Customer visit: a specialist maker of retrofit kits for CNC mills, selling through dealers. They need an AC servo motor with its timing pulley already fitted, to drive a horizontal feed axis. The dealer bolts it on, tensions the belt and plugs in two cables. Volume is 5,000 a year. Works cost must stay under 360 euros.

- Rating: 1.3 kW at 200 V three-phase, 8.34 N m continuous at 1500 rpm, 23.3 N m peak, 3000 rpm maximum. Their drive gives 10.7 A continuous and 28 A peak. No holding brake.
- Shaft loads: 686 N across at the belt and 343 N along the shaft, either way. Bearings should last 20,000 h at 1500 rpm under both.
- Belt: T5, 34 teeth, with at least 36 mm of tooth face to match the driven pulley.
- Machine: four M6 bolts in two rows 159 mm apart, 70 mm apart within each row. They want 35 mm of belt take-up along the rows.
- Dealers also sell the motor for machines with the standard 130 mm flange: pilot 110 h7, four 9 mm holes on a 145 mm circle, keyed shaft end 22 h6 by 40. Changing from one mounting to the other must not disturb the pulley.
- Cables: the customer's plugs fit receptacles MS3102A18-10P (power) and MS3102A20-29P (signals). The drive supplies 5 V and expects 8192 pulses a turn on three RS-422 pairs, which carry the pole signals for the first half second.
- Surroundings: 40 °C air, coolant spray, oil and chips. Fans clog, so none. IP67 with both plugs mated, except at the shaft, which sees only oil splash.
- Room, moving with the motor and without the mated plugs: 285 mm long, 195 mm wide centred on the shaft, 205 mm high.
- One fitter lifts it into place: 13.5 kg at most.

**Design reasoning**

**What the belt asks of the shaft**

A 34-tooth T5 pulley has a pitch diameter of 34 × 5 / π = 54.1 mm. Rated torque pulls 8.34 / 0.027 = 308 N and peak torque 861 N. The 686 N steady load therefore sizes the bearings, and the short peaks check the shaft.

The belt's middle runs 42 mm in front of the flange face. The bearing centres lie 15 and 127 mm behind it. The front bearing carries 686 × 169 / 112 = 1,035 N and the rear one 349 N. The front bearing also takes the 343 N along the shaft, plus 157 N from the preload spring.

A 6206 (19.5 kN) sees an equivalent load of about 1.48 kN and lasts (19.5 / 1.48)³ million turns, or 25,000 h at 1500 rpm. A 6205 (14 kN) would reach about 10,000 h, so it loses. A 6204 is ample at the rear. At peak pull the C45 shaft bends to 861 × 23.75 / 1,045 = 20 MPa at its 22 mm shoulder. With 11 MPa of shear from peak torque that makes 28 MPa, or 84 MPa if the sharp corner triples it. C45 bears some 250 MPa in alternating bending, so the standard shaft end is strong enough.

**One motor, two mountings**

Bolt rows 159 mm apart do not fit a 130 mm flange. Casting slotted ears on the motor would spoil it for standard machines. I keep the standard flange and add a separate steel plate, 175 × 148 × 14 mm. Its 110.1 mm bore sits on the pilot and passes over the 64 mm pulley end. Slots 46 mm long give an M6 bolt 40 mm of travel.

Both receptacles stand on top. The power receptacle reaches 109 mm from the axis, and the room allows only 97.5 mm to each side. A terminal box with screw posts, about 50 mm tall, would bring the height to 74 + 65 + 50 + 21.5 = 210.5 mm. A 21.4 mm box with soldered leads keeps it at 183 mm.

**Torque in a short body**

The rotor is 76.8 mm across and the iron 70 mm long. Rated torque needs a shear of 8.34 / (π/2 × 0.0768² × 0.07) = 12.9 kPa, which is reasonable without a fan.

A distributed winding has end turns of about 30 mm a side. Coils on single teeth stand about 10 mm from the iron. The difference is some 40 mm of length, which would make the unit about 298 mm long against the 285 allowed. I take twelve tooth coils and eight surface magnets.

Each coil has 102 turns of 0.63 mm wire, and the four coils of a phase lie in parallel. A coil measures 102 × 0.19 × 0.0172 / 0.312 = 1.07 Ω, so copper loss is 12 × 2.675² × 1.07 = 92 W cold and about 135 W hot. The winding should reach some 138 °C, with 149 °C at its hottest place. That calls for class F insulation: aramid paper in the slots, and end caps and wedges of PPS-GF40.

**A frame that holds the iron and sheds the heat**

The frame is an extruded 6063 section with its ribs along the axis. A die-cast tube 121 mm deep would need about 2 mm of draft on each side, all to be bored away. In cast iron the frame's 310 cm³ would weigh 2.2 kg instead of 0.84 kg, and iron shields would add more and break the mass limit.

The frame is shrunk onto the stator with 0.2 mm of interference. At 110 °C about 0.07 mm is left. That gives 2.3 MPa over 26,800 mm², which at a friction of 0.1 holds about 370 N m against 23.3. No key is needed.

**A pulley that reverses without play**

A feed axis reverses constantly, and a key alone would rock in its clearance. Two taper locking elements grip the shaft, drawn up by an end flange with four M5 screws. That they hold 23.3 N m has yet to be worked out from the screws' tightening torque. That flange also keeps the belt on.

The key backs them up. Taking all the peak torque, it presses 2,118 N on 8 × 2.5 mm, or 106 MPa. This suits a C45 pulley and would leave little reserve in aluminium. The toothed length is 40.5 mm, of which 40 mm is full height.

**Feedback that ignores the motor's bearings**

A code disc fixed straight to the motor shaft would be simplest. But steel and aluminium grow apart by about 0.13 mm over the 145 mm from the front bearing, and the sensor gap may only vary from 0.5 to 1 mm. The tolerances of frame and shields come on top.

So the encoder has its own shaft and two 6801 bearings, bonded while a spring takes out their play. A 0.3 mm leaf-spring mount holds it against turning and yields to run-out. At an estimated 170 N/mm, 0.05 mm of run-out costs 8.5 N.

The disc has 1024 lines, and the sensor divides each by eight, which gives 8192. A multiplexer puts the pole signals on the pairs first. During assembly, direct current holds the rotor on a pole while a spanner sets the encoder shaft to match.

**Coolant out, wires in**

Each shield's spigot carries an O-ring squeezed 20%. Flat nitrile gaskets lie under the box, the encoder cover and both receptacles. Under box and cover they are squeezed from 2 to 1.55 mm, and metal stops set that depth. Eleven screws whose holes lead inside have sealing heads. A two-lip seal runs on the shaft.

The three phase leads rise through a grommet in the frame and lie coiled in the box, so the receptacle lifts off for soldering. Nine signal wires fold inside the cover's tower, so the cover draws back far enough to reach the plug.

**Processes at 5,000 a year**

Milling a front shield from a billet takes perhaps half an hour, which is about a tenth of the cost aim. Die casting leaves only seats, faces and holes to cut, so both shields, the box and the cover are A380 castings with drafted walls and stock only on their seats. This also sets the shields' thin webs with ribs.

Stator and rotor sheets are stamped, 140 of each. End caps, wedges and the encoder's dust ring are moulded. The encoder's housing and shaft, the motor shaft, the pulley and the end flange are turned. The adapter plate is S235, plasma cut and milled, because the mass limit allows steel. Bearings, seals, receptacles, disc and magnets are bought.

**Order of assembly and service**

The stator is wound and varnished, then the frame is shrunk on. The rotor gets its bearings, front shield, seal and pulley on the bench. While the pulley is locked on, the shaft's tail stands on an anvil, so no push passes through bearings or encoder. The rotor goes in, followed by the rear shield, connector box, encoder and cover. The adapter plate comes last and is removed by four M8 bolts.

**Check against the brief**

- 8.34 N m continuous in 40 °C air without a fan: to be tested. The hottest place is estimated 6 K below the 155 °C limit.
- 23.3 N m peak: narrowly missed on my estimate, and to be tested. With warm magnets I estimate 23.2 N m at 28 A, so there is no reserve. Before release each coil needs more than its 102 turns, within the room in the slots and the back-EMF that the drive can take at 3000 rpm. The model still has 102 turns on each coil.
- 3000 rpm on 200 V: to be tested under load. Back-EMF is 23.3 / 28 × 314 / 3 = 87 V a phase, or 151 V between lines.
- Shaft loads of 686 and 343 N: met, with 84 MPa in the shaft even at peak pull and torque, notch included.
- 20,000 h: met for rolling fatigue, at 25,000 h. Grease life beside a frame at about 100 °C is to be tested, after a sum from the bearing maker's data; no high-temperature grease is specified yet.
- Belt: met, with 34 teeth and 40 mm of full face. Take-up: met, 40 mm.
- Standard flange and shaft end: met, with a 110 h7 pilot, four 9 mm holes on a 145 mm circle and a keyed 22 h6 end 40 mm long. The plate comes off with the pulley in place: met.
- Receptacles: met. 8192 pulses and the switch from pole signals: to be tested with the drive, since the boards are drawn without their chips. These must be chosen and laid out first.
- IP67 except at the shaft: to be tested.
- Room: met, at 258 × 175 × 183 mm. Mass: met, at an estimated 12 kg.
- Cost: not costed. Before release, quotes and work times must be added up against the 360 euros. The castings, the extruded frame and the plain steel plate serve it.

Weak spots remain. Peak torque pulls 861 N, above the steady shaft rating, so it must stay brief; the buyer has still to say how long and how often it comes. The encoder's plug is rated to 105 °C and its boards may reach 100 °C. The heat test must measure them, and a plug and socket rated higher are needed if that reserve is gone. The detector board is set on its signals by hand. A pulley changed in the field has no anvil behind the shaft, so it must not be driven on.

design.py (build123d, millimetres) builds the pieces and their assembly, and ends with product, the parts list, where each made piece names the folder of its shop programs. Its other words: bodies: what moves as one, the first standing still; joins: how the copies of a body hold; joints: a tree, each at 0 in the pose drawn; cables: drawn only; order: each copy with the way it comes from, and how far; show: about six seconds of the product at work; stands: false if it is held, hung or bolted down; mounted: what a wall, door or bench holds; part_of: the larger machine; in_place: wound, tied or threaded where it sits; carries: the load of its use; yearly: how many are made in a year; spec: the ratings, loads, sizes and flows of such a product; drives: what moves each axis; tolerances: datums, sizes and fits that matter, by piece. Part 1 of 3:

FILE: design.py
"""AC servo motor, 1.3 kW, 130 mm flange, with adapter plate and timing pulley.

Pieces on the axis are built with z toward the rear and y up; a name that ends in _AT is a place behind the flange face.
"""

import math

from build123d import *


# ---------------------------------------------------------------- common sizes
PITCH = {2: 0.4, 2.5: 0.45, 3: 0.5, 4: 0.7, 5: 0.8, 8: 1.25}  # ISO metric coarse
TAP_DRILL = {2: 1.6, 2.5: 2.05, 3: 2.5, 4: 3.3, 5: 4.2, 8: 6.8}
CLEAR = {2: 2.2, 2.5: 2.7, 3: 3.4, 4: 4.5, 5: 5.5, 8: 9}
CAP_HEAD = {4: (7, 3), 5: (8.5, 4), 8: (13, 6)}  # ISO 4762: head, key
PAN_HEAD = {2: (4, 1.6), 2.5: (5, 2.1), 3: (5.6, 2.4), 4: (8, 3.1)}  # ISO 7045: head, height
LEAD, EDGE_BREAK = 0.5, 0.3  # lead-in chamfer, and the chamfer on cut edges that a hand meets
SLIP, SPIGOT_PLAY, GLUE_GAP, WEDGED = 0.03, 0.1, 0.02, 0.04  # clearances, off the shaft, and the interference of plugs and wedges
STOCK, CAST_R = 0.6, 0.8  # machining stock and inside corners of die castings
GASKET_T, GASKET_SET, GASKET_PLAY = 2, 1.55, 0.2  # under box and cover: free, and squeezed between machined faces
CORD, GROOVE_W, GROOVE_DEPTH = 2, 2.65, 1.6  # O-rings, squeezed 20%

# ---------------------------------------------------------------- adapter plate
PLATE_W, PLATE_H, PLATE_T, PLATE_CORNER, PLATE_BORE = 175, 148, 14, 4, 110.1
SLOT_W, SLOT_L, SLOT_ROWS, SLOT_PITCH = 7, 46, 159, 70  # for M6 bolts of the machine
AXIS_Z = PLATE_H / 2

# ---------------------------------------------------------------- flange and front shield: IEC 60072 style, pilot 110 h7, holes on 145
SQUARE, FLANGE_T, FLANGE_CIRCLE, FLANGE_BLEND, FLANGE_WEB = 130, 12, 165, 12, 5.5
PILOT_D, PILOT_H, FACE_H, RIM_D = 110, 4, 6, 104
PILOT_FIT, PILOT_BAND = 0.02, 0.035  # it is turned this much under size, within h7
MOUNT_PCD, MOUNT_BOSS_D = 145, 18
TIE_PCD, TIE_ANGLE, TIE_SINK_D, TIE_SINK = 133, 30, 10, 5.5  # four M5 screws at each end of the frame
DOWEL_D, DOWEL_L, DOWEL_OUT, DOWEL_ANGLE = 5, 12, 4, 60
FLANGE_FLOOR, FLANGE_CORE_PCD, FLANGE_CORES = 3, 130, [(4, 20), (3.6, 40)]  # diameter, angle; they keep the casting's walls even
RIBS, RIB_W, POCKET_IN, POCKET_OUT, POCKET_FLOOR, POCKET_R = 12, 3, 27, 48.5, 4, 2
RETAINER_PCD, RETAINER_ANGLE, RETAINER_BOSS_D, RETAINER_SINK_D, RETAINER_SINK = 88, 30, 12, 8, 4
SEAL_D, SEAL_W, SEAL_AT, SEAL_STOP_D = 45, 8, -4.5, 42
FRONT_BEARING, FRONT_BEARING_AT = (30, 62, 16), 7  # 6206
FRONT_HUB_D, FRONT_RELIEF_D, FRONT_WALL_AT = 71, 53, 7
SPIGOT_L, SPIGOT_WALL, GROOVE_FROM_FACE = 7, 3.3, 2
RETAINER_T, RETAINER_BORE, RETAINER_D, RETAINER_EAR = 4, 54, 74, 14
RETAINER_AT = FRONT_BEARING_AT + FRONT_BEARING[2]
FRONT_HUB_END = RETAINER_AT - 0.2  # the bearing stands proud, so that the retainer clamps even the narrowest

# ---------------------------------------------------------------- frame
FRAME_AT, FRAME_L, ARM_W, CORNER_R = FLANGE_T, 121, 79, 64.5
TOP_GROOVES = [(35.5, 3, 3), (30.5, 3, 3)]  # from the middle, width, depth
SIDE_GROOVES = [(35.25, 3.5, 3), (29.25, 4.5, 3.5), (22.75, 4.5, 4), (16.25, 4.5, 2.5)]
NICK, NICK_PITCH, NICKS, BAND_NICKS, BAND_PITCH = 0.7, 1.8, 7, 8, 3  # fine ribbing
STATOR_SEAT_D, REAR_SEAT_D = 122, 120
SHRINK_FIT = 0.2
TIE_THREAD = 13
WINDOW_W, WINDOW_L, WINDOW_R, WINDOW_AT = 15, 10, 3.5, 120  # for the phase leads
GROMMET_WALL, GROMMET_LIP, GROMMET_L, GROMMET_FIT = 1, 0.8, 5.8, 0.2
EARTH_X, EARTH_AT = -11.3, 112.5  # behind the core, where the wall is 6 thick
LABEL_W, LABEL_L, LABEL_T, LABEL_AT = 27, 37, 0.3, 53

# ---------------------------------------------------------------- stator: 12 slots
SHEET_T, SHEETS, CORE_AT = 0.5, 140, 40
CORE_L = SHEET_T * SHEETS
STATOR_D, STATOR_BORE, SLOTS = STATOR_SEAT_D + SHRINK_FIT, 78, 12
TOOTH_W, SHOE_ROOT, SHOE_TIP, SLOT_FLOOR, SLOT_R = 10, 41.3, 40.2, 55, 1.5
SLOT_MOUTH = 2.8  # the mouth and the lane between two coils pass a winding needle 2 wide
WELD_NOTCH_R, WELD_NOTCHES, KEY_NOTCH = 2, 4, (4, 2)  # the key notch clocks the core on the shrinking fixture
LINER_T, LINER_PLAY, LINER_MOUTH = 0.25, 0.15, 3.2  # one paper runs through each slot and both end caps; varnish fills the play, which is for the stagger of the sheets
LINER_IN = LINER_PLAY + LINER_T
CAP_T, CAP_PLAY, CAP_DRAFT, CHEEK_H = 3, 0.15, 1, 11
PEG_D, PEG_L, PEG_HOLE, PEG_PCD = 2.2, 3, 2.5, 114
INNER_CHEEK, OUTER_CHEEK = (39.4, 40.8), (56.2, 58.4)  # radii
COIL_IN, COIL_OUT = 42.1, 53.1  # 102 turns of 0.63 wire, 0.70 over the enamel, fill 60% of this section
COIL_WINDOW = TOOTH_W + 2 * LINER_IN
WEDGE_W, WEDGE_EDGE, BARRIER_T, BARRIER_PLAY = 7.6, 1, 1.4, 0.3

# ---------------------------------------------------------------- rotor: 8 poles
POLES, ROTOR_D, BAND_T = 8, 68.2, 0.3
MAGNET_W, MAGNET_T, MAGNET_L, MAGNET_CROWN = 22, 4, CORE_L - 1, 18  # the crown's radius keeps cogging at 2% of rated torque, peak to peak
ROTOR_RIB_W, ROTOR_RIB_H = 4.2, 1
RIVET_D, RIVET_HOLE, RIVET_PCD, RIVETS = 4, 4.1, 50, 4
BALANCE_D, BALANCE_T = 76, 3

# ---------------------------------------------------------------- shaft
SHAFT_END_D, SHAFT_TIP, SHAFT_SHOULDER = 22, -58, -18  # 22 h6 x 40
SHAFT_END_FIT, SHAFT_END_BAND = 0.01, 0.013  # it is ground this much under size, within h6
KEY_W, KEY_L, KEYWAY_DEPTH, KEYWAY_END = 6, 14, 3.5, -30  # DIN 6885 key 6 x 6
TIP_THREAD, TAIL_THREAD = 12, 10
COLLAR_D, CORE_SEAT_D, BACK_COLLAR_D, NECK_D, STUB_D, STUB_L = 38, 34, 26, 14, 8, 7
JOURNAL_FIT, CORE_FIT = 0.01, 0.06  # interference
FLOAT_PLAY = 0.01  # of an outer ring that a spring must slide, and of the encoder's stub
CLIP_T, CLIP_GROOVE_D, CLIP_GROOVE_W, CLIP_D = 1.5, 28.6, 1.6, 36  # DIN 471 for 30
REAR_BEARING, REAR_BEARING_AT, BALLS = (20, 47, 14), 120, 8  # 6204

# ---------------------------------------------------------------- rear shield
REAR_AT, REAR_T = FRAME_AT + FRAME_L, 6
REAR_WEB, REAR_HUB_D, REAR_HUB_L, REAR_HOLE_D, REAR_RIB_W, REAR_RIB_H = 3.5, 56, 13.5, 16, 2.5, 6
COVER_PILOT_D, COVER_PILOT_WALL, COVER_PILOT_H = 80, 2.5, 3
POST_PITCH, POST_D, POST_H, POST_THREAD = 69, 7.5, 4.5, 5.5
REAR_WAVE = dict(d=46, bore=39, t=0.5, waves=4, free=2.6)  # 143 N/mm, so 157 N at the fitted 1.5
WAVE_PRELOAD = 0.2  # wave washers are drawn this much higher than their room
COVER_SCREWS, COVER_BOSS_D, COVER_THREAD = (90, 60), 8.5, 8.3
COVER_GASKET_W, COVER_REBATE_W = 3, 3.7  # narrow, so that four M4 draw the flange down on the shield
COVER_GLAND_W = 5  # between the pilot and the rebate's wall; the squeezed gasket fills three quarters of it

# ---------------------------------------------------------------- encoder cover, box and receptacles
BODY_L = 185
COVER_AT = REAR_AT + REAR_T
COVER_L, COVER_D, COVER_WALL = BODY_L - COVER_AT, 85.6, 2.5
COVER_FLANGE, COVER_ARM, COVER_FLANGE_T = 105, 76, 5
FINS, FIN_PITCH, FIN_SPAN, FIN_T = 5, 8.5, 93.5, 3.1
SHORT_FINS = [(24.5, 76), (31, 67.5), (37, 56.5)]  # height, span
TOWER_W, TOWER_TOP, TOWER_ROOF, TOWER_R, TOWER_BLEND = 41.5, 66, 6, 2.5, 5
BOX_W, BOX_H, BOX_R, BOX_WALL, BOX_ROOF, BOX_POST_D, SKIRT_OUT, SKIRT_H, SKIRT_BLEND = 40, 21.4, 3, 3.5, 2.8, 8.6, 2, 5.8, 2
BOX_RIM, BOX_COLLAR_D = 1, 28.6  # the screws clamp shell, collar, rim and land metal to metal: that earths the box and sets both gaskets' squeeze
POWER_AT, SIGNAL_AT = 112, 164
POWER = dict(thread=28.6, flange=35, holes=27, tail=25.4, pin=2.4, gasket=(38.5, 1.5, 1.15))  # MS3102A18-10P, 1 1/8-18 UNEF; gasket: width, free, squeezed
SIGNAL = dict(thread=31.75, flange=38, holes=29.4, tail=28.6, pin=1.6, gasket=(40.5, 1, 0.8))  # MS3102A20-29P, 1 1/4-18 UNEF
SHELL_FLANGE_T, SHELL_H, SHELL_TAIL_L, SHELL_WALL, SHELL_PITCH, SHELL_TURNS, SHELL_PLAY = 3.2, 21.5, 8, 2.2, 1.41, 11, 0.8
INSERT_TOP, CONTACT_TOP, CONTACT_TAIL, COLLAR_H, INSERT_COLLAR, CONTACT_COLLAR = 5, 19, 13, 3, 0.5, 0.4
POWER_PIN_R, POWER_PIN_ANGLES = 6, (-135, -225, -315, -405)  # A, B, C, D, clockwise from the key
SIGNAL_RINGS, KEY_ANGLE = [(8.6, 11), (4.2, 6)], -90  # radius, contacts; lettered from A, clockwise from the key
LAND_Z = SQUARE / 2
BOX_TOP = BOX_H + POWER["gasket"][2]
POWER_Z, SIGNAL_Z = LAND_Z + BOX_TOP, TOWER_TOP + SIGNAL["gasket"][2]
LUG_T, LUG_D, LUG_L, LUG_BARREL_D, LUG_BARREL_L, LUG_TURN = 0.8, 8, 9.5, 4, 4.5, -42
LOCK_WASHER = (9, 4.3, 0.5)  # DIN 137 M4, pressed flat
LEAD_D, STAR_WIRE_D, SIGNAL_WIRE_D = 2, 2, 1  # 1.5 mm2 ETFE for leads and phase jumpers, sleeved winding wire for the star ring, AWG 26
LEAD_R, LEAD_AT, LEAD_PITCH, JUMPER_RADII, STAR_R = 52, 122.6, 4, (45.4, 47.6, 49.8), 43.2
SLACK_R, SLACK_Z, SLACK_RISE, EARTH_LOOP_R = 12.5, 72.3, 2.4, 7.8  # the leads are coiled in the box, so that the receptacle lifts off for soldering
SIGNAL_LOOP_R, SIGNAL_LOOP_AT = 4.5, 149  # the signal wires are folded in the tower, so that the cover draws back for the plug

# ---------------------------------------------------------------- encoder
MOUNT_AT, MOUNT_T = COVER_AT + POST_H, 0.3
MOUNT_RING, MOUNT_H, MOUNT_BEND_R, MOUNT_LEG_W, MOUNT_TIP_R = (44, 54), 4.5, 1.2, 12, 2  # it gives 170 N/mm across the axis and holds 210 N m/rad about it
MOUNT_LEGS, MOUNT_SCREWS, MOUNT_FEET = (39, 56.4), 29, 23  # between the encoder's legs and between the shield's; between the feet's screws and between their tips
MOUNT_SPAN, MOUNT_TRIM = 77, 5  # the slots in its wings trim the angle to the magnets, 4 degrees each way
ENCODER_AT, ENCODER_BEARING, BEARING_GAP = MOUNT_AT + MOUNT_T, (12, 21, 5), 1  # 6801
ENCODER_WAVE = dict(d=20.5, bore=16.5, t=0.2, waves=3, free=1.7)  # between the outer rings: 21 N/mm, so 15 N
BEARING_PAIR = 2 * ENCODER_BEARING[2] + BEARING_GAP
HOUSING_D, HOUSING_HUB_D, HOUSING_L, HOUSING_FLANGE_T, HOUSING_HOLE_D, REBATE_D, REBATE_L = 62, 36, 13.2, 4, 18, 58.7, 1.5
HOUSING_THREAD = 5.5
DECK_AT = ENCODER_AT + HOUSING_L
DISC_D, DISC_T, DISC_AT, TRACK_R = 46, 1, DECK_AT + 3.3, 20.5  # 1024 lines, 0.126 apart, run 0.5 to 1 over the sensor, which divides each by 8
HUB_SHOULDER_D, HUB_FLANGE_D, HUB_FLANGE_T, HUB_NOSE_L = 14.5, 20, 1.5, 3
HUB_L, HUB_NECK_D, HUB_FLATS, HUB_FLATS_L = 31, 10, 8, 3  # with the rotor held on a pole by direct current, a spanner turns the hub to the edge of U and holds it while its screw is tightened
RING_H, RING_WALL, COLUMN_D, COLUMN_PCD, COLUMN_ANGLES = 11, 1.5, 5.6, 55, (35, 145, 215, 325)
HOLDER_D, HOLDER_H, HOLDER_WEB = 8.4, 5.5, 1.5
EMITTER_D, EMITTER_H, EMITTER_FLANGE_D, EMITTER_LEADS, EMITTER_HOLE = 4.7, 5.3, 5.4, 2.54, 0.7  # TO-18 with a lens
EMITTER_LIFT = 0.4  # it is soldered this far off the board, so that its metal can clears both pads
MAIN_D, MAIN_T, MAIN_HOLE_D, MAIN_AT = 62, 1.6, HUB_NECK_D + 1, DECK_AT + RING_H
DETECTOR_W, DETECTOR_EDGE, DETECTOR_R, DETECTOR_T, DETECTOR_SCREWS = 36, -13, 28.7, 1, (14.5, -21)  # the screws lie outside the disc, so that the board is set on its signals
LINK_X, LINK_Y, LINK_PITCH, LINK_PIN, LINK_HOLE = 7, -25.3, 1.27, 0.4, 0.65
SOCKET_Y, SOCKET_PINS, SOCKET_PITCH, SOCKET_HOLE = 18, 9, 2, 0.8  # Molex Micro-Latch, side entry
LINK_NETS, POLE_NETS = ("+5V", "INC_A", "INC_B", "INDEX", "GND"), ("POLE_U", "POLE_V", "POLE_W")  # strips of five and three pins, so that the boards join one way only
LINKS = [(-LINK_X, LINK_NETS), (LINK_X, POLE_NETS)]
SOCKET_NETS = ("PA", "/PA", "PB", "/PB", "PC", "/PC", "GND", "+5V", "FG")  # to contacts A to H and J
SOCKET_BODY, SOCKET_BACK, PLUG_NOSE, PLUG_HEAD = (20, 7.3, 4.8), 1.3, (17.8, 4.8, 3.2), 2

# ---------------------------------------------------------------- pulley: 34 teeth T5
TEETH, PULLEY_D, TOOTH_DEPTH, TOOTH_GAP, TOOTH_TIP_R = 34, 53.25, 1.95, 3.2, 0.4  # ISO 17396 T5, pitch 5
MODULE, FLANK = 1.5, 20  # the grooves have the involute flanks of a stock hob
PULLEY_L, PULLEY_HUB_D, PULLEY_HUB_L, PULLEY_TURN = 44, 44, 3.5, -34
BELT_FLANGE_D, BELT_FLANGE_T, BEAD_W, BEAD_H = 58, 1.5, 0.7, 0.8
FLARE, FLARE_R = 18, 3  # ISO 5294: the flange leans away from the belt beyond the teeth
LOCK_D, LOCK_L, LOCK_RING_L, LOCK_SEAT = 26, 6.3, 5.3, 17.8  # locking elements 22 x 26
HUB_KEYWAY = 13.8  # DIN 6885, from the axis
END_D, END_T, END_GAP, END_PCD, END_SINK_D, END_SINK, END_THREAD = 64, 9.5, 1.5, 40, 9, 5.5, 13  # the gap is what travel the tightened rings have left
END_AT = SHAFT_SHOULDER - PULLEY_L - END_GAP
END_SPIGOT_L = LOCK_SEAT - 2 * LOCK_L + END_GAP

UP = (Align.CENTER, Align.CENTER, Align.MIN)
DOWN = (Align.CENTER, Align.CENTER, Align.MAX)


# ================================================================ helpers
def polar(radius, angle):
    return radius * math.cos(math.radians(angle)), radius * math.sin(math.radians(angle))


def circle_of(pcd, count, first=0):
    return [polar(pcd / 2, first + k * 360 / count) for k in range(count)]


def corners(w, h):
    return [(w / 2, h / 2), (-w / 2, h / 2), (-w / 2, -h / 2), (w / 2, -h / 2)]


def lean(depth, degrees):
    return depth * math.tan(math.radians(degrees))


def section(*points):
    """Half section through the axis, from (diameter, z) points; a third number rounds that corner."""
    with BuildSketch(Plane.XZ) as half:
        with BuildLine():
            Polyline(*[(d / 2, z) for d, z, *_ in points], close=True)
        make_face()
        for d, z, radius in [corner for corner in points if len(corner) > 2]:
            fillet(half.vertices().sort_by_distance((d / 2, z, 0))[0], radius)
    return half.sketch


def tube(outside, bore, z0, z1, edge=0):
    """Half section of a ring, with its four edges broken."""
    if not edge:
        return section((bore, z0), (outside, z0), (outside, z1), (bore, z1))
    return section((bore, z0 + edge), (bore + 2 * edge, z0), (outside - 2 * edge, z0), (outside, z0 + edge),
                   (outside, z1 - edge), (outside - 2 * edge, z1), (bore + 2 * edge, z1), (bore, z1 - edge))


def cone(d, z0, z1, draft):
    """Half section of a drafted boss or core pin, d across at z0 and narrower at z1."""
    return section((0, z0), (d, z0), (d - 2 * lean(abs(z1 - z0), draft), z1), (0, z1))


def drill_depth(size, thread):
    return thread + 2 * PITCH[size]


def tapped_hole(size, thread):
    """A blind tapped hole from z = 0 downward, with the tap drill's run-out and point."""
    core, depth = TAP_DRILL[size], drill_depth(size, thread)
    with BuildPart() as hole:
        revolve(section((0, 0), (size, 0), (size, -thread), (core, -thread), (core, -depth), (0, -depth - 0.3 * core)), Axis.Z)
    return hole.part


def turned(half):
    with BuildPart() as part:
        revolve(half, Axis.Z)
    return part.part


def drafted(outline, depth, draft, edge):
    """A drafted prism along +z with its far edges rounded: a cast body, or the core of a pocket."""
    with BuildPart() as prism:
        extrude(outline, depth, dir=(0, 0, 1), taper=draft)
        fillet(prism.faces().sort_by(Axis.Z)[-1].edges(), edge)
    return prism.part


def cross(span, arm, corner_r=0):
    """Two crossed bars on a circle: the outline of the frame and of what is screwed to it."""
    with BuildSketch() as outline:
        Rectangle(span, arm)
        Rectangle(arm, span)
        if corner_r:
            Circle(corner_r)
        fillet(outline.vertices(), 1.5)
    return outline.sketch


MOUNT_HOLES = circle_of(MOUNT_PCD, 4, 45)
TIE_HOLES = circle_of(TIE_PCD, 4, TIE_ANGLE)
DOWEL_HOLE = polar(TIE_PCD / 2, DOWEL_ANGLE)
RETAINER_HOLES = circle_of(RETAINER_PCD, 3, RETAINER_ANGLE)
COVER_HOLES = corners(*COVER_SCREWS)
POST_HOLES = circle_of(POST_PITCH, 2)
MOUNT_SCREW_HOLES = circle_of(MOUNT_SCREWS, 2, 90)
COLUMN_HOLES = [polar(COLUMN_PCD / 2, angle) for angle in COLUMN_ANGLES]
DETECTOR_HOLES = [(side * DETECTOR_SCREWS[0], DETECTOR_SCREWS[1]) for side in (1, -1)]
RIVET_HOLES = circle_of(RIVET_PCD, RIVETS, 45)
PEG_HOLES = circle_of(PEG_PCD, 2)
END_HOLES = circle_of(END_PCD, 4)
POWER_HOLES, SIGNAL_HOLES = corners(POWER["holes"], POWER["holes"]), corners(SIGNAL["holes"], SIGNAL["holes"])
POWER_PINS = [polar(POWER_PIN_R, angle) for angle in POWER_PIN_ANGLES]
SIGNAL_PINS = [polar(radius, KEY_ANGLE - (k + 0.5) * 360 / count) for radius, count in SIGNAL_RINGS for k in range(count)]


# ================================================================ housing
def spigot_outline(seat_d, face, way):
    """A shield's spigot from its nose to the face that meets the frame, as (diameter, z); way is the side that it stands on."""
    d, nose = seat_d - SPIGOT_PLAY, face + way * SPIGOT_L
    return [(d - 2 * LEAD, nose), (d, nose - way * 2 * LEAD), (d, face)]


def spigot_groove(seat_d, face, way):
    """O-ring groove: its bottom diameter, and z from and to."""
    near = face + way * GROOVE_FROM_FACE
    return (seat_d - 2 * GROOVE_DEPTH, *sorted((near, near + way * GROOVE_W)))


def flange_outline():
    with BuildSketch() as outline:
        Rectangle(SQUARE, SQUARE)
        Circle(FLANGE_CIRCLE / 2, mode=Mode.INTERSECT)
        fillet(outline.vertices(), FLANGE_BLEND)
    return outline.sketch


def pocket_outlines():
    """Twelve pockets between radial ribs, three of which end in screw bosses."""
    with BuildSketch() as pockets:
        Circle(POCKET_OUT)
        Circle(POCKET_IN, mode=Mode.SUBTRACT)
        with PolarLocations(POCKET_OUT / 2, RIBS):
            Rectangle(POCKET_OUT + RIB_W, RIB_W, mode=Mode.SUBTRACT)
        with PolarLocations(RETAINER_PCD / 2 + RETAINER_BOSS_D / 2, 3, RETAINER_ANGLE):
            SlotCenterToCenter(RETAINER_BOSS_D, RETAINER_BOSS_D, mode=Mode.SUBTRACT)
        fillet(pockets.vertices().filter_by(lambda v: abs(math.hypot(v.X, v.Y) - math.hypot(RETAINER_PCD / 2, RETAINER_BOSS_D / 2)) > 0.01), POCKET_R)
    return pockets.sketch


def cast_front_shield():
    """The die casting, with its stock; it parts at the flange face."""
    front, parting, back, hub_end = -FACE_H - STOCK, -STOCK, FLANGE_T + STOCK, FRONT_HUB_END + STOCK
    nose, inside = back + SPIGOT_L, STATOR_SEAT_D - 2 * SPIGOT_WALL
    seat, seal = FRONT_BEARING[1] - 2 * STOCK, SEAL_D - 2 * STOCK
    with BuildPart() as shield:
        extrude(Plane.XY.offset(parting) * flange_outline(), FLANGE_WEB - parting, taper=2)
        with BuildSketch(Plane.XY.offset(parting)) as raised:
            Rectangle(SQUARE - 0.2, ARM_W)
            Rectangle(ARM_W, SQUARE - 0.2)
            with PolarLocations(0, 2, 45, 180):
                SlotCenterToCenter(MOUNT_PCD, MOUNT_BOSS_D)
            fillet(raised.vertices().filter_by(lambda v: min(abs(v.X), abs(v.Y)) < ARM_W / 2 + 0.01), 1.2)
        extrude(amount=back - parting, taper=1.4)
        revolve(cone(STATOR_SEAT_D + 2 * STOCK + 0.5, back, nose, 2), Axis.Z)
        revolve(section((0, front), (RIM_D - 0.3, front), (RIM_D, -PILOT_H, CAST_R), (PILOT_D + 2 * STOCK, -PILOT_H), (PILOT_D + 2 * STOCK + 0.3, parting), (0, parting)), Axis.Z)
        revolve(cone(FRONT_HUB_D + 1, FRONT_WALL_AT, hub_end, 2), Axis.Z)
        revolve(section((FRONT_HUB_D + 1.1, FRONT_WALL_AT, CAST_R), (RIM_D - 2, FRONT_WALL_AT, CAST_R), (RIM_D + 2, FLANGE_FLOOR, CAST_R), (inside - 1.1, FLANGE_FLOOR, 1.5),
                        (inside, nose), (inside, hub_end), (FRONT_HUB_D - 0.3, hub_end)), Axis.Z, mode=Mode.SUBTRACT)
        with PolarLocations(RETAINER_PCD / 2, 3, RETAINER_ANGLE):
            add(turned(cone(RETAINER_BOSS_D - 1, FRONT_WALL_AT, hub_end, 2)))
        with BuildSketch(Plane.XY.offset(FRONT_WALL_AT)):
            with PolarLocations((FRONT_HUB_D + RETAINER_PCD) / 4 - 1, 3, RETAINER_ANGLE):
                Rectangle(8, RIB_W + 1)
        extrude(amount=RETAINER_AT - FRONT_WALL_AT - 2, taper=2)
        with Locations((0, 0, front)):
            add([drafted(pocket, POCKET_FLOOR - front, 3, CAST_R) for pocket in pocket_outlines().faces()], mode=Mode.SUBTRACT)
        revolve(section((0, front), (seal, front), (seal - 1, SEAL_AT + SEAL_W - STOCK), (SEAL_STOP_D - 1.2, SEAL_AT + SEAL_W - STOCK), (SEAL_STOP_D - 1.6, POCKET_FLOOR + 1),
                        (SEAL_STOP_D - 1.2, FRONT_BEARING_AT + STOCK), (seat - 1.3, FRONT_BEARING_AT + STOCK), (seat, hub_end), (0, hub_end)), Axis.Z, mode=Mode.SUBTRACT)
        with Locations(*MOUNT_HOLES):
            add(turned(cone(CLEAR[8] - 0.5, parting, back, 2.7)), mode=Mode.SUBTRACT)
        with Locations(*TIE_HOLES):
            add(turned(cone(TIE_SINK_D - 0.6, parting, TIE_SINK - STOCK, 4)), mode=Mode.SUBTRACT)
            add(turned(cone(CLEAR[5] - 0.5, TIE_SINK - STOCK, back, 3.5)), mode=Mode.SUBTRACT)
        with Locations(*circle_of(TIE_PCD, 4, DOWEL_ANGLE)[1:]):
            add(turned(cone(7, back, FLANGE_FLOOR, 3.5)), mode=Mode.SUBTRACT)
        for d, angle in FLANGE_CORES:
            with Locations(*circle_of(FLANGE_CORE_PCD, 4, angle), *circle_of(FLANGE_CORE_PCD, 4, -angle)):
                add(turned(cone(d, back, FLANGE_FLOOR, 3)), mode=Mode.SUBTRACT)
        with Locations(DOWEL_HOLE):
            add(turned(cone(DOWEL_D - 0.2, back, FLANGE_FLOOR, 3)), mode=Mode.SUBTRACT)
        with Locations(*RETAINER_HOLES):
            add(turned(cone(RETAINER_SINK_D - 0.6, front, RETAINER_SINK - FACE_H - STOCK, 5)), mode=Mode.SUBTRACT)
            add(turned(cone(CLEAR[4] - 0.2, RETAINER_SINK - FACE_H - STOCK, FRONT_WALL_AT, 3)), mode=Mode.SUBTRACT)
            add(turned(cone(CLEAR[4] + 1.5, hub_end, FRONT_WALL_AT, 2.4)), mode=Mode.SUBTRACT)
    return shield.part


FLANGE_FACE = [(PILOT_D - PILOT_FIT - 2 * LEAD, -PILOT_H), (PILOT_D - PILOT_FIT, LEAD - PILOT_H), (PILOT_D - PILOT_FIT, 0), (FLANGE_CIRCLE + 2, 0)]
SEAL_BORE = [(SEAL_D + 2 * LEAD, -FACE_H), (SEAL_D, 2 * LEAD - FACE_H), (SEAL_D, SEAL_AT + SEAL_W), (SEAL_STOP_D, SEAL_AT + SEAL_W)]
FRONT_SEAT = [(FRONT_BEARING[1] + 2 * LEAD, FRONT_HUB_END), (FRONT_BEARING[1], FRONT_HUB_END - LEAD), (FRONT_BEARING[1], FRONT_BEARING_AT), (FRONT_RELIEF_D, FRONT_BEARING_AT),
              (FRONT_RELIEF_D - 1.6, FRONT_BEARING_AT - 0.8), (SEAL_STOP_D, FRONT_BEARING_AT - 0.8)]
FRONT_SPIGOT = spigot_outline(STATOR_SEAT_D, FLANGE_T, 1)


def make_front_shield():
    far, past = FLANGE_CIRCLE + 2, RETAINER_AT + 2
    groove_d, groove_from, groove_to = spigot_groove(STATOR_SEAT_D, FLANGE_T, 1)
    with BuildPart() as shield:
        add(cast_front_shield())
        revolve(section((0, -FACE_H - 2), (0, -FACE_H), (FLANGE_FACE[0][0], -FACE_H), *FLANGE_FACE, (far, -FACE_H - 2)), Axis.Z, mode=Mode.SUBTRACT)
        revolve(section((0, -FACE_H), *SEAL_BORE, *FRONT_SEAT[::-1], (0, FRONT_HUB_END)), Axis.Z, mode=Mode.SUBTRACT)
        revolve(section((0, past), (0, FRONT_HUB_END), (RIM_D, FRONT_HUB_END), (RIM_D, FLANGE_T + SPIGOT_L), *FRONT_SPIGOT, (far, FLANGE_T), (far, past)), Axis.Z, mode=Mode.SUBTRACT)
        revolve(tube(far, groove_d, groove_from, groove_to), Axis.Z, mode=Mode.SUBTRACT)
        with Locations(*MOUNT_HOLES):
            Hole(CLEAR[8] / 2)
        with Locations(*TIE_HOLES):
            Hole(CLEAR[5] / 2)
            Cylinder(TIE_SINK_D / 2, TIE_SINK, align=UP, mode=Mode.SUBTRACT)
        with Locations(*[(x, y, -FACE_H) for x, y in RETAINER_HOLES]):
            Hole(CLEAR[4] / 2)
            Cylinder(RETAINER_SINK_D / 2, RETAINER_SINK, align=UP, mode=Mode.SUBTRACT)
        with Locations((*DOWEL_HOLE, FLANGE_T)):
            Cylinder(DOWEL_D / 2 + 0.1, DOWEL_OUT + 2, align=DOWN, mode=Mode.SUBTRACT)
    return shield.part


LAND_W = 2 * TOP_GROOVES[-1][0] - TOP_GROOVES[-1][1]


def frame_outline(stock=0):
    """The extruded section, without its bore; stock lies on the top land."""
    half, arm = SQUARE / 2, ARM_W / 2
    with BuildSketch() as outline:
        Rectangle(SQUARE, ARM_W)
        Rectangle(ARM_W, SQUARE)
        Circle(CORNER_R)
        fillet(outline.vertices(), 0.8)
        for turn in (0, 90, 180, 270):
            with Locations(Rotation(0, 0, turn)):
                for middle, width, depth in TOP_GROOVES if turn == 0 else SIDE_GROOVES:
                    with Locations((middle, half), (-middle, half)):
                        RectangleRounded(width, 2 * depth, 1, mode=Mode.SUBTRACT)
                with Locations((arm, half - 4 * NICK_PITCH), (-arm, half - 4 * NICK_PITCH)), GridLocations(0, NICK_PITCH, 1, NICKS):
                    Rectangle(NICK, NICK, rotation=45, mode=Mode.SUBTRACT)
                step = math.degrees(NICK_PITCH / CORNER_R)
                with PolarLocations(CORNER_R, NICKS, 45 - step * (NICKS - 1) / 2, step * NICKS):
                    Rectangle(NICK, NICK, rotation=45, mode=Mode.SUBTRACT)
                if turn:
                    with Locations((0, half)), GridLocations(BAND_PITCH, 0, BAND_NICKS, 1):
                        Rectangle(NICK, NICK, rotation=45, mode=Mode.SUBTRACT)
        if stock:
            with Locations((0, half)):
                Rectangle(LAND_W, 2 * stock)
    return outline.sketch


CORE_STOP = CORE_AT + CORE_L - FRAME_AT
FRAME_BORE = [(STATOR_SEAT_D + 2 * LEAD, 0), (STATOR_SEAT_D, 2 * LEAD), (STATOR_SEAT_D, CORE_STOP), (REAR_SEAT_D, CORE_STOP), (REAR_SEAT_D, FRAME_L - 2 * LEAD), (REAR_SEAT_D + 2 * LEAD, FRAME_L)]


def make_frame():
    top = Plane(origin=(0, SQUARE / 2, -FRAME_AT), x_dir=(-1, 0, 0), z_dir=(0, 1, 0))
    with BuildPart() as frame:
        extrude(frame_outline(), FRAME_L)
        revolve(section((0, 0), *FRAME_BORE, (0, FRAME_L)), Axis.Z, mode=Mode.SUBTRACT)
        for z, flip in ((0, 180), (FRAME_L, 0)):
            with Locations(*[Location((x, y, z), (flip, 0, 0)) for x, y in TIE_HOLES]):
                add(tapped_hole(5, TIE_THREAD), mode=Mode.SUBTRACT)
            with Locations(Location((*DOWEL_HOLE, z), (flip, 0, 0))):
                Cylinder(DOWEL_D / 2, DOWEL_L - DOWEL_OUT, align=DOWN, mode=Mode.SUBTRACT)
        with BuildSketch(top):
            with Locations((0, WINDOW_AT)):
                RectangleRounded(WINDOW_W, WINDOW_L, WINDOW_R)
            with Locations((0, POWER_AT)), Locations(*POWER_HOLES):
                Circle(3 / 2)
            with Locations((EARTH_X, EARTH_AT)):
                Circle(4 / 2)
        extrude(amount=-10, mode=Mode.SUBTRACT)
    return frame.part


REAR_FLOOR = REAR_T - REAR_WEB
REAR_SPIGOT = spigot_outline(REAR_SEAT_D, 0, -1)
REAR_SEAT = [(REAR_BEARING[1] + 2 * LEAD, -REAR_HUB_L), (REAR_BEARING[1] + FLOAT_PLAY, LEAD - REAR_HUB_L), (REAR_BEARING[1] + FLOAT_PLAY, REAR_FLOOR), (REAR_HOLE_D, REAR_FLOOR), (REAR_HOLE_D, REAR_T + STOCK)]
COVER_SEAT = [(COVER_PILOT_D - 2 * LEAD, REAR_T + COVER_PILOT_H), (COVER_PILOT_D, REAR_T + COVER_PILOT_H - LEAD), (COVER_PILOT_D, REAR_T), (FLANGE_CIRCLE, REAR_T)]


def cast_rear_shield():
    """The die casting, with its stock; it parts at the face that meets the frame."""
    nose, hub_end, inside, seat = -SPIGOT_L - STOCK, -REAR_HUB_L - STOCK, REAR_SEAT_D - 2 * SPIGOT_WALL, REAR_BEARING[1] - 2 * STOCK
    back, pilot, pilot_bore = REAR_T + STOCK, COVER_PILOT_D + 2 * STOCK, COVER_PILOT_D - 2 * COVER_PILOT_WALL
    with BuildPart() as shield:
        extrude(Plane.XY.offset(-STOCK) * cross(SQUARE, ARM_W, CORNER_R), back + STOCK, taper=2)
        revolve(cone(REAR_SEAT_D + 2 * STOCK + 0.5, -STOCK, nose, 2), Axis.Z)
        revolve(cone(REAR_HUB_D + 1, REAR_FLOOR, hub_end, 2), Axis.Z)
        revolve(section((REAR_HUB_D + 1.1, REAR_FLOOR, CAST_R), (inside - 1.2, REAR_FLOOR, 1.5), (inside, nose), (inside, hub_end), (REAR_HUB_D - 0.3, hub_end)), Axis.Z, mode=Mode.SUBTRACT)
        with BuildSketch(Plane.XY.offset(REAR_FLOOR)):
            with PolarLocations((REAR_HUB_D + inside) / 4, 6):
                Rectangle((inside - REAR_HUB_D) / 2 + 3, REAR_RIB_W + 0.5)
        extrude(amount=-REAR_RIB_H, taper=3)
        with BuildSketch(Plane.XY.offset(REAR_FLOOR)):
            for x, y in COVER_HOLES:
                with Locations(Location((x, y), math.degrees(math.atan2(y, x)))):
                    Circle(COVER_BOSS_D / 2)
                    Rectangle(COVER_BOSS_D / 2, COVER_BOSS_D, align=(Align.MIN, Align.CENTER))
        extrude(amount=1 - SPIGOT_L - REAR_FLOOR, taper=3)
        revolve(section((pilot_bore, back), (pilot, back), (pilot - 0.6, REAR_T + COVER_PILOT_H), (pilot_bore + 0.6, REAR_T + COVER_PILOT_H)), Axis.Z)
        with Locations(*POST_HOLES):
            add(turned(cone(POST_D, back, back + POST_H, 3)))
            add(turned(cone(POST_D - 1, REAR_FLOOR, 1, 5)))
        revolve(section((0, hub_end), (seat, hub_end), (seat - 1.3, REAR_FLOOR - STOCK), (REAR_HOLE_D - 1.2, REAR_FLOOR - STOCK), (REAR_HOLE_D - 1.9, back), (0, back)), Axis.Z, mode=Mode.SUBTRACT)
        with Locations(*TIE_HOLES):
            add(turned(cone(CLEAR[5] - 0.5, -STOCK, back, 3.7)), mode=Mode.SUBTRACT)
        with Locations(*COVER_HOLES):
            add(turned(cone(TAP_DRILL[4] - 0.1, back, 1, 3.5)), mode=Mode.SUBTRACT)
    return shield.part


def make_rear_shield():
    far, past = FLANGE_CIRCLE, -REAR_HUB_L - 2
    groove_d, groove_from, groove_to = spigot_groove(REAR_SEAT_D, 0, -1)
    with BuildPart() as shield:
        add(cast_rear_shield())
        revolve(section((0, past), (0, -REAR_HUB_L), (RIM_D, -REAR_HUB_L), (RIM_D, -SPIGOT_L), *REAR_SPIGOT, (far, 0), (far, past)), Axis.Z, mode=Mode.SUBTRACT)
        revolve(section((0, -REAR_HUB_L), *REAR_SEAT, (0, REAR_T + STOCK)), Axis.Z, mode=Mode.SUBTRACT)
        revolve(section(*COVER_SEAT, (far, REAR_T + POST_H), (COVER_SEAT[0][0], REAR_T + POST_H)), Axis.Z, mode=Mode.SUBTRACT)
        revolve(tube(far, groove_d, groove_from, groove_to), Axis.Z, mode=Mode.SUBTRACT)
        split(bisect_by=Plane.XY.offset(REAR_T + POST_H), keep=Keep.BOTTOM)
        with Locations(*TIE_HOLES):
            Hole(CLEAR[5] / 2)
        with Locations(DOWEL_HOLE):
            Hole(DOWEL_D / 2 + 0.1)
        with Locations(*[(x, y, REAR_T) for x, y in COVER_HOLES]):
            add(tapped_hole(4, COVER_THREAD), mode=Mode.SUBTRACT)
        with Locations(*[(x, y, REAR_T + POST_H) for x, y in POST_HOLES]):
            add(tapped_hole(3, POST_THREAD), mode=Mode.SUBTRACT)
    return shield.part


def cover_room(margin=0):
    """The inside of the cover's drum and tower."""
    width = TOWER_W - 2 * (COVER_WALL - margin)
    with BuildSketch() as outline:
        Circle(COVER_D / 2 - COVER_WALL + margin)
        Rectangle(width, TOWER_TOP - TOWER_ROOF + 1 + margin, align=(Align.CENTER, Align.MIN))
        fillet(outline.vertices().filter_by(lambda v: abs(abs(v.X) - width / 2) < 0.01), TOWER_R)
    return outline.sketch


def finned_outline():
    with BuildSketch() as outline:
        Circle(COVER_D / 2)
        RectangleRounded(TOWER_W, TOWER_TOP + 2 * STOCK, TOWER_R, align=(Align.CENTER, Align.MIN))
        with GridLocations(0, FIN_PITCH, 1, FINS):
            Rectangle(FIN_SPAN, FIN_T)
        for height, span in SHORT_FINS:
            with Locations((0, height), (0, -height)):
                Rectangle(span, FIN_T)
        fillet(outline.vertices().filter_by(lambda v: abs(math.hypot(v.X, v.Y) - COVER_D / 2) < 0.01 and v.Y < SHORT_FINS[-1][0]), CAST_R)
        fillet(outline.vertices().filter_by(lambda v: abs(abs(v.X) - TOWER_W / 2) < 0.01 and 0 < v.Y < COVER_D / 2), TOWER_BLEND)
    return outline.sketch


def cast_encoder_cover():
    """The die casting, with stock on the tower and the flange; it parts at the flange."""
    with BuildPart() as cover:
        extrude(finned_outline(), COVER_L + STOCK, taper=0.85)
        extrude(cross(COVER_FLANGE, COVER_ARM), COVER_FLANGE_T + STOCK, taper=2.5)
        add(drafted(cover_room(), COVER_L + STOCK - COVER_WALL, 1.45, CAST_R), mode=Mode.SUBTRACT)
        with Locations(*COVER_HOLES):
            add(turned(cone(CLEAR[4] + 0.9, 0, COVER_FLANGE_T + STOCK, 4.5)), mode=Mode.SUBTRACT)
    return cover.part


COVER_REBATE = [COVER_PILOT_D + 2 * COVER_GLAND_W, TOWER_W - 2 * (COVER_WALL - COVER_REBATE_W)]  # across the drum and the tower


def make_encoder_cover():
    with BuildPart() as cover:
        with Locations((0, 0, -STOCK)):
            add(cast_encoder_cover())
        split(bisect_by=Plane.XY, keep=Keep.TOP)
        with BuildSketch():
            Circle(COVER_REBATE[0] / 2)
            Rectangle(COVER_REBATE[1], 2 * TOWER_TOP, align=(Align.CENTER, Align.MIN))
        extrude(amount=GASKET_SET, mode=Mode.SUBTRACT)
        top = Plane(origin=(0, TOWER_TOP, SIGNAL_AT - COVER_AT), x_dir=(-1, 0, 0), z_dir=(0, 1, 0))
        split(bisect_by=top, keep=Keep.BOTTOM)
        with BuildSketch(top):
            Circle((SIGNAL["tail"] + SHELL_PLAY) / 2)
            with Locations(*SIGNAL_HOLES):
                Circle(3 / 2)
        extrude(amount=-TOWER_ROOF - 2, mode=Mode.SUBTRACT)
    return cover.part


def make_cover_gasket():
    with BuildPart() as gasket:
        with BuildSketch():
            add(cover_room(COVER_GASKET_W))
            add(cover_room(), mode=Mode.SUBTRACT)
        extrude(amount=GASKET_T)
    return gasket.part


def box_room():
    """The box's inside, between four corner posts."""
    inside = BOX_W - 2 * BOX_WALL
    with BuildSketch() as room:
        Rectangle(inside, inside)
        with Locations(*corners(POWER["holes"] + BOX_POST_D, POWER["holes"] + BOX_POST_D)):
            RectangleRounded(2 * BOX_POST_D, 2 * BOX_POST_D, BOX_POST_D / 2, mode=Mode.SUBTRACT)
        fillet(room.vertices().filter_by(lambda v: max(abs(v.X), abs(v.Y)) > inside / 2 - 0.01), 1.8)
    return room.sketch


def box_rebate(play=0):
    width = BOX_W - 2 * BOX_RIM - 2 * play
    with BuildSketch() as rebate:
        RectangleRounded(width, width, BOX_R - play)
    return rebate.sketch


def cast_connector_box():
    """The die casting, with stock above and below; it parts at its foot."""
    front, top, shoulder = -BOX_W / 2, BOX_H + 2 * STOCK, SKIRT_H + STOCK + SKIRT_OUT
    with BuildPart() as skirt:
        with BuildSketch():
            with Locations((0, front + BOX_R - SKIRT_OUT / 2)):
                RectangleRounded(BOX_W - 0.4, 2 * BOX_R + SKIRT_OUT, BOX_R)
        extrude(amount=shoulder, taper=2)
        fillet(skirt.faces().sort_by(Axis.Z)[-1].edges(), SKIRT_BLEND)
    with BuildPart() as core:
        extrude(box_room(), BOX_H + STOCK - BOX_ROOF)
        draft(core.faces().sort_by(Axis.Z)[1:-1], Plane.XY, 2.3)
        fillet(core.faces().sort_by(Axis.Z)[-1].edges(), CAST_R)
    with BuildPart() as box:
        with BuildSketch():
            RectangleRounded(BOX_W, BOX_W, BOX_R)
        extrude(amount=top, taper=1.2)
        fillet(box.faces().sort_by(Axis.Z)[-1].edges(), CAST_R)
        add(skirt.part)
        revolve(cone(BOX_COLLAR_D + 2 * STOCK, top, BOX_TOP + 2 * STOCK, 6), Axis.Z)
        add(core.part, mode=Mode.SUBTRACT)
        revolve(cone(POWER["tail"] + SHELL_PLAY + 0.6, BOX_H + STOCK - BOX_ROOF, BOX_TOP + 2 * STOCK, 4), Axis.Z, mode=Mode.SUBTRACT)
        with Locations(*POWER_HOLES):
            add(turned(cone(CLEAR[3] + 1.6, 0, top, 2)), mode=Mode.SUBTRACT)
    return box.part


def make_connector_box():
    with BuildPart() as box:
        with Locations((0, 0, -STOCK)):
            add(cast_connector_box())
        split(bisect_by=Plane.XY, keep=Keep.TOP)
        split(bisect_by=Plane.XY.offset(BOX_TOP), keep=Keep.BOTTOM)
        revolve(tube(2 * BOX_W, BOX_COLLAR_D, BOX_H, BOX_TOP), Axis.Z, mode=Mode.SUBTRACT)
        extrude(box_rebate(), GASKET_SET, mode=Mode.SUBTRACT)
    return box.part


def make_box_gasket():
    with BuildPart() as gasket:
        with BuildSketch():
            add(box_rebate(GASKET_PLAY))
            add(offset(box_room(), -GASKET_PLAY, mode=Mode.PRIVATE), mode=Mode.SUBTRACT)
            with Locations(*POWER_HOLES):
                Circle(CLEAR[3] / 2, mode=Mode.SUBTRACT)
        extrude(amount=GASKET_T)
    return gasket.part


def make_lead_grommet():
    """It lines the frame's window."""
    with BuildPart() as grommet:
        for grow, height in ((GROMMET_FIT / 2, -GROMMET_L), (GROMMET_LIP, GROMMET_LIP)):
            with BuildSketch():
                RectangleRounded(WINDOW_W + 2 * grow, WINDOW_L + 2 * grow, WINDOW_R + grow)
                RectangleRounded(WINDOW_W - 2 * GROMMET_WALL, WINDOW_L - 2 * GROMMET_WALL, WINDOW_R - GROMMET_WALL, mode=Mode.SUBTRACT)
            extrude(amount=height)
        chamfer(grommet.faces().sort_by(Axis.Z)[0].outer_wire().edges(), LEAD)
    return grommet.part


def make_rating_plate():
    with BuildPart() as label:
        with BuildSketch():
            RectangleRounded(LABEL_W, LABEL_L, 1)
        extrude(amount=LABEL_T)
    return label.part


def make_bearing_retainer():
    with BuildPart() as retainer:
        with BuildSketch() as outline:
            Circle(RETAINER_D / 2)
            with PolarLocations(RETAINER_PCD / 4, 3, RETAINER_ANGLE):
                SlotCenterToCenter(RETAINER_PCD / 2, RETAINER_EAR)
            fillet(outline.vertices().filter_by(lambda v: abs(math.hypot(v.X, v.Y) - RETAINER_D / 2) < 0.01 and abs(v.Y) > 1), 3)
            Circle(RETAINER_BORE / 2, mode=Mode.SUBTRACT)
        extrude(amount=RETAINER_T)
        with Locations(*RETAINER_HOLES):
            Hole(4 / 2)
    return retainer.part


# ================================================================ stator
HALF_SLOT = 180 / SLOTS
SLOT_ANGLES = [(2 * k + 1) * HALF_SLOT for k in range(SLOTS)]


def tooth_flank(along):
    """A point on a tooth's side, seen from the slot beside it."""
    (x, y), (u, v) = polar(along, HALF_SLOT), polar(TOOTH_W / 2, HALF_SLOT - 90)
    return x + u, y + v


def slot_outline():
    """One slot along +x, between parallel-sided teeth, without its mouth."""
    floor = (SLOT_FLOOR - tooth_flank(0)[0]) / math.cos(math.radians(HALF_SLOT))
    half = [(SHOE_TIP, SLOT_MOUTH / 2), tooth_flank(SHOE_ROOT), tooth_flank(floor)]
    with BuildSketch() as slot:
        Polygon(*[(x, -y) for x, y in half], *half[::-1], align=None)
        fillet(slot.vertices().filter_by(lambda v: v.X > SHOE_TIP + 0.1), SLOT_R)
    return slot.sketch


def slot_punch():
    with BuildSketch() as punch:
        add(slot_outline())
        with Locations((SHOE_TIP, 0)):
            Rectangle(5, SLOT_MOUTH)
    return punch.sketch


def stator_blank():
    with BuildSketch() as blank:
        Circle(STATOR_D / 2)
        with PolarLocations(STATOR_D / 2 + WELD_NOTCH_R / 4, WELD_NOTCHES, 360 / SLOTS):
            Circle(WELD_NOTCH_R, mode=Mode.SUBTRACT)
        with Locations((0, STATOR_D / 2)):
            RectangleRounded(KEY_NOTCH[0], 2 * KEY_NOTCH[1], 0.4, mode=Mode.SUBTRACT)
    return blank.sketch


def make_stator_lamination():
    with BuildPart() as sheet:
        with BuildSketch():
            add(stator_blank())
            Circle(STATOR_BORE / 2, mode=Mode.SUBTRACT)
            with PolarLocations(0, SLOTS, HALF_SLOT):
                add(slot_punch(), mode=Mode.SUBTRACT)
            with Locations(*PEG_HOLES):
                Circle(PEG_HOLE / 2, mode=Mode.SUBTRACT)
        extrude(amount=SHEET_T)
    return sheet.part


def make_slot_liner():
    with BuildPart() as liner:
        with BuildSketch():
            add(offset(slot_outline(), -LINER_PLAY, kind=Kind.INTERSECTION, mode=Mode.PRIVATE))
            add(offset(slot_outline(), -LINER_IN, kind=Kind.INTERSECTION, mode=Mode.PRIVATE), mode=Mode.SUBTRACT)
            with Locations((SHOE_TIP, 0)):
                Rectangle(5, LINER_MOUTH, mode=Mode.SUBTRACT)
        extrude(amount=CORE_L / 2 + CAP_T, both=True)
    return liner.part

def cap_window():
    """One slot of the end cap, with its mouth; it widens upward and leads the liner in."""
    wider = CAP_PLAY + lean(CHEEK_H, CAP_DRAFT)
    with BuildSketch(Plane.XY.offset(CHEEK_H)) as top:
        add(offset(slot_outline(), wider, kind=Kind.INTERSECTION, mode=Mode.PRIVATE))
        with Locations((SHOE_TIP, 0)):
            Rectangle(5, LINER_MOUTH + 2 * wider)
    with BuildPart() as window:
        extrude(top.sketch, -CHEEK_H, taper=CAP_DRAFT)
    return window.part


def make_slot_insulator():
    """An end cap: it carries the end turns clear of the iron, between two cheeks."""
    thin = lean(CHEEK_H, CAP_DRAFT)
    (a, b), (c, d) = [[2 * r for r in cheek] for cheek in (INNER_CHEEK, OUTER_CHEEK)]
    window = cap_window()
    with BuildPart() as insulator:
        revolve(section((a, 0), (d, 0), (d - 2 * thin, CHEEK_H), (c + 2 * thin, CHEEK_H), (c, CAP_T), (b, CAP_T), (b - 2 * thin, CHEEK_H), (a + 2 * thin, CHEEK_H)), Axis.Z)
        with PolarLocations(0, SLOTS, HALF_SLOT):
            add(window, mode=Mode.SUBTRACT)
        with Locations(*PEG_HOLES):
            add(turned(cone(PEG_D, 0, -PEG_L, 3)))
    return insulator.part


SHOE_SLOPE = math.degrees(math.atan2(tooth_flank(SHOE_ROOT)[0] - SHOE_TIP, tooth_flank(SHOE_ROOT)[1] - SLOT_MOUTH / 2))
WEDGE_SEAT = SHOE_TIP + LINER_IN / math.cos(math.radians(SHOE_SLOPE)) + lean((WEDGE_W - SLOT_MOUTH) / 2, SHOE_SLOPE)
WEDGE_L = CORE_L + 2 * CAP_T


def make_slot_wedge():
    """Its head shuts the slot's mouth, and its blade parts the two phases; z points outward from the head's edge."""
    tip = SLOT_FLOOR - LINER_IN - BARRIER_PLAY - WEDGE_SEAT
    half = [(LINER_MOUTH / 2, -lean((WEDGE_W - LINER_MOUTH) / 2, SHOE_SLOPE)), (WEDGE_W / 2, 0), (WEDGE_W / 2 - lean(WEDGE_EDGE, 3), WEDGE_EDGE),
            (BARRIER_T / 2, WEDGE_EDGE), (BARRIER_T / 2 - lean(tip, CAP_DRAFT), tip)]
    with BuildPart() as wedge:
        with BuildSketch(Plane.XZ) as tee:
            Polygon(*half, *[(-x, z) for x, z in half[::-1]], align=None)
            fillet(tee.vertices().filter_by(lambda v: abs(abs(v.X) - BARRIER_T / 2) < 0.01), 0.4)
        extrude(amount=WEDGE_L / 2, both=True)
        with BuildSketch(Plane.YZ):
            Trapezoid(WEDGE_L, tip, 80, align=(Align.CENTER, Align.MIN))  # lead-in
            Rectangle(WEDGE_L, WEDGE_EDGE, align=(Align.CENTER, Align.MAX))
        extrude(amount=WEDGE_W, both=True, mode=Mode.INTERSECT)
    return wedge.part


def coil_build(radius):
    """How thick the winding lies on the tooth at that radius."""
    return lean(radius, HALF_SLOT) - SLOT_MOUTH / 2 / math.cos(math.radians(HALF_SLOT)) - COIL_WINDOW / 2


def make_coil():
    length = CORE_L + 2 * CAP_T
    with BuildPart() as coil:
        for radius in (COIL_IN, COIL_OUT):
            build = coil_build(radius)
            with BuildSketch(Plane.YZ.offset(radius)):
                RectangleRounded(COIL_WINDOW + 2 * build, length + 2 * build, build + 0.5)
        loft()
        with Locations(((COIL_IN + COIL_OUT) / 2, 0, 0)):
            Box(2 * (COIL_OUT - COIL_IN), COIL_WINDOW, length, mode=Mode.SUBTRACT)
    return coil.part


# ================================================================ rotor
def shaft_outline(stock=0):
    """From the tip to the tail, as (diameter, z); stock is left on the five ground diameters."""
    end, track = SHAFT_END_D - SHAFT_END_FIT + 2 * stock, FRONT_BEARING[0] - SLIP + 2 * stock
    front, rear = FRONT_BEARING[0] + JOURNAL_FIT + 2 * stock, REAR_BEARING[0] + JOURNAL_FIT + 2 * stock
    core, stub = CORE_SEAT_D + CORE_FIT, STUB_D - FLOAT_PLAY + 2 * stock
    collar_end, core_end, rear_end, tail = CORE_AT - BALANCE_T, CORE_AT + CORE_L + BALANCE_T + 1, REAR_BEARING_AT + REAR_BEARING[2], ENCODER_AT + STUB_L
    return [(SHAFT_END_D - 2, SHAFT_TIP), (end, SHAFT_TIP + 1 + stock), (end, SHAFT_SHOULDER), (FRONT_BEARING[0] - 2, SHAFT_SHOULDER), (track, SHAFT_SHOULDER + 2 + 2 * stock),
            (track, FRONT_BEARING_AT - 1), (front, FRONT_BEARING_AT - 1), (front, RETAINER_AT), (COLLAR_D - 2 * LEAD, RETAINER_AT), (COLLAR_D, RETAINER_AT + LEAD),
            (COLLAR_D, collar_end), (core, collar_end), (core, core_end - 1), (core - 1, core_end), (BACK_COLLAR_D, core_end),
            (BACK_COLLAR_D, REAR_BEARING_AT), (rear, REAR_BEARING_AT), (rear, rear_end - LEAD - stock), (REAR_BEARING[0] - 2 * LEAD, rear_end), (NECK_D, rear_end),
            (NECK_D, ENCODER_AT), (stub, ENCODER_AT), (stub, tail - LEAD - stock), (STUB_D - 2 * LEAD, tail)]


SHAFT_TAIL = ENCODER_AT + STUB_L
TIP_CENTRE_D, TAIL_CENTRE_D = 6.5, 5  # 60 degree centres


def make_shaft():
    with BuildPart() as shaft:
        revolve(section((0, SHAFT_TIP), *shaft_outline(), (0, SHAFT_TAIL)), Axis.Z)
        revolve(tube(COLLAR_D, CLIP_GROOVE_D, FRONT_BEARING_AT - CLIP_GROOVE_W, FRONT_BEARING_AT), Axis.Z, mode=Mode.SUBTRACT)
        for z, flip, size, thread, centre in ((SHAFT_TIP, 180, 5, TIP_THREAD, TIP_CENTRE_D), (SHAFT_TAIL, 0, 4, TAIL_THREAD, TAIL_CENTRE_D)):
            with Locations(Location((0, 0, z), (flip, 0, 0))):
                add(tapped_hole(size, thread), mode=Mode.SUBTRACT)
                Cone(0, centre / 2, lean(centre / 2, 60), align=DOWN, mode=Mode.SUBTRACT)
        with BuildSketch(Plane.XZ.offset(KEYWAY_DEPTH - SHAFT_END_D / 2)):
            with Locations((0, SHAFT_TIP)):
                SlotOverall(2 * (KEYWAY_END - SHAFT_TIP), KEY_W, rotation=90)
        extrude(amount=-KEY_W, mode=Mode.SUBTRACT)
    return shaft.part


def rotor_blank():
    """Round seats for the magnets, with a low rib between each two."""
    with BuildSketch() as blank:
        Circle(ROTOR_D / 2)
        with PolarLocations(ROTOR_D / 2, POLES, 180 / POLES):
            RectangleRounded(2 * ROTOR_RIB_H, ROTOR_RIB_W, 0.4)
    return blank.sketch


def make_rotor_lamination():
    with BuildPart() as sheet:
        with BuildSketch():
            add(rotor_blank())
            Circle(CORE_SEAT_D / 2, mode=Mode.SUBTRACT)
            with Locations(*RIVET_HOLES):
                Circle(RIVET_HOLE / 2, mode=Mode.SUBTRACT)
        extrude(amount=SHEET_T)
    return sheet.part


BALANCE_BORE = CORE_SEAT_D + 0.5


def make_balance_plate():
    with BuildPart() as plate:
        Cylinder(BALANCE_D / 2, BALANCE_T, align=UP)
        Hole(BALANCE_BORE / 2)
        with Locations(*RIVET_HOLES):
            Hole(RIVET_HOLE / 2)
    return plate.part


CROWN_CENTRE = ROTOR_D / 2 + MAGNET_T - MAGNET_CROWN


def make_magnet():
    with BuildPart() as magnet:
        with BuildSketch():
            with Locations((CROWN_CENTRE, 0)):
                Circle(MAGNET_CROWN)
            Rectangle(ROTOR_D, MAGNET_W, align=(Align.MIN, Align.CENTER), mode=Mode.INTERSECT)
            Circle(ROTOR_D / 2, mode=Mode.SUBTRACT)
        extrude(amount=MAGNET_L / 2, both=True)
    return magnet.part


def make_rotor_band():
    """It lies taut from crown to crown."""
    with BuildPart() as band:
        with BuildSketch():
            centres = RegularPolygon(CROWN_CENTRE, POLES, mode=Mode.PRIVATE)
            offset(centres, MAGNET_CROWN + BAND_T, mode=Mode.ADD)
            offset(centres, MAGNET_CROWN, mode=Mode.SUBTRACT)
        extrude(amount=MAGNET_L / 2, both=True)
    return band.part


# ================================================================ encoder
def mount_ring():
    """The flat ring, with the roots of its four legs."""
    with BuildSketch() as ring:
        Circle(MOUNT_RING[1] / 2)
        Rectangle(MOUNT_LEGS[1] - 2 * MOUNT_BEND_R, MOUNT_LEG_W)
        Circle(MOUNT_RING[0] / 2, mode=Mode.SUBTRACT)
        with PolarLocations(MOUNT_LEGS[0] / 2 + MOUNT_T + MOUNT_BEND_R, 2, 90):
            Rectangle(2, MOUNT_LEG_W, align=(Align.MIN, Align.CENTER))
    return ring.sketch
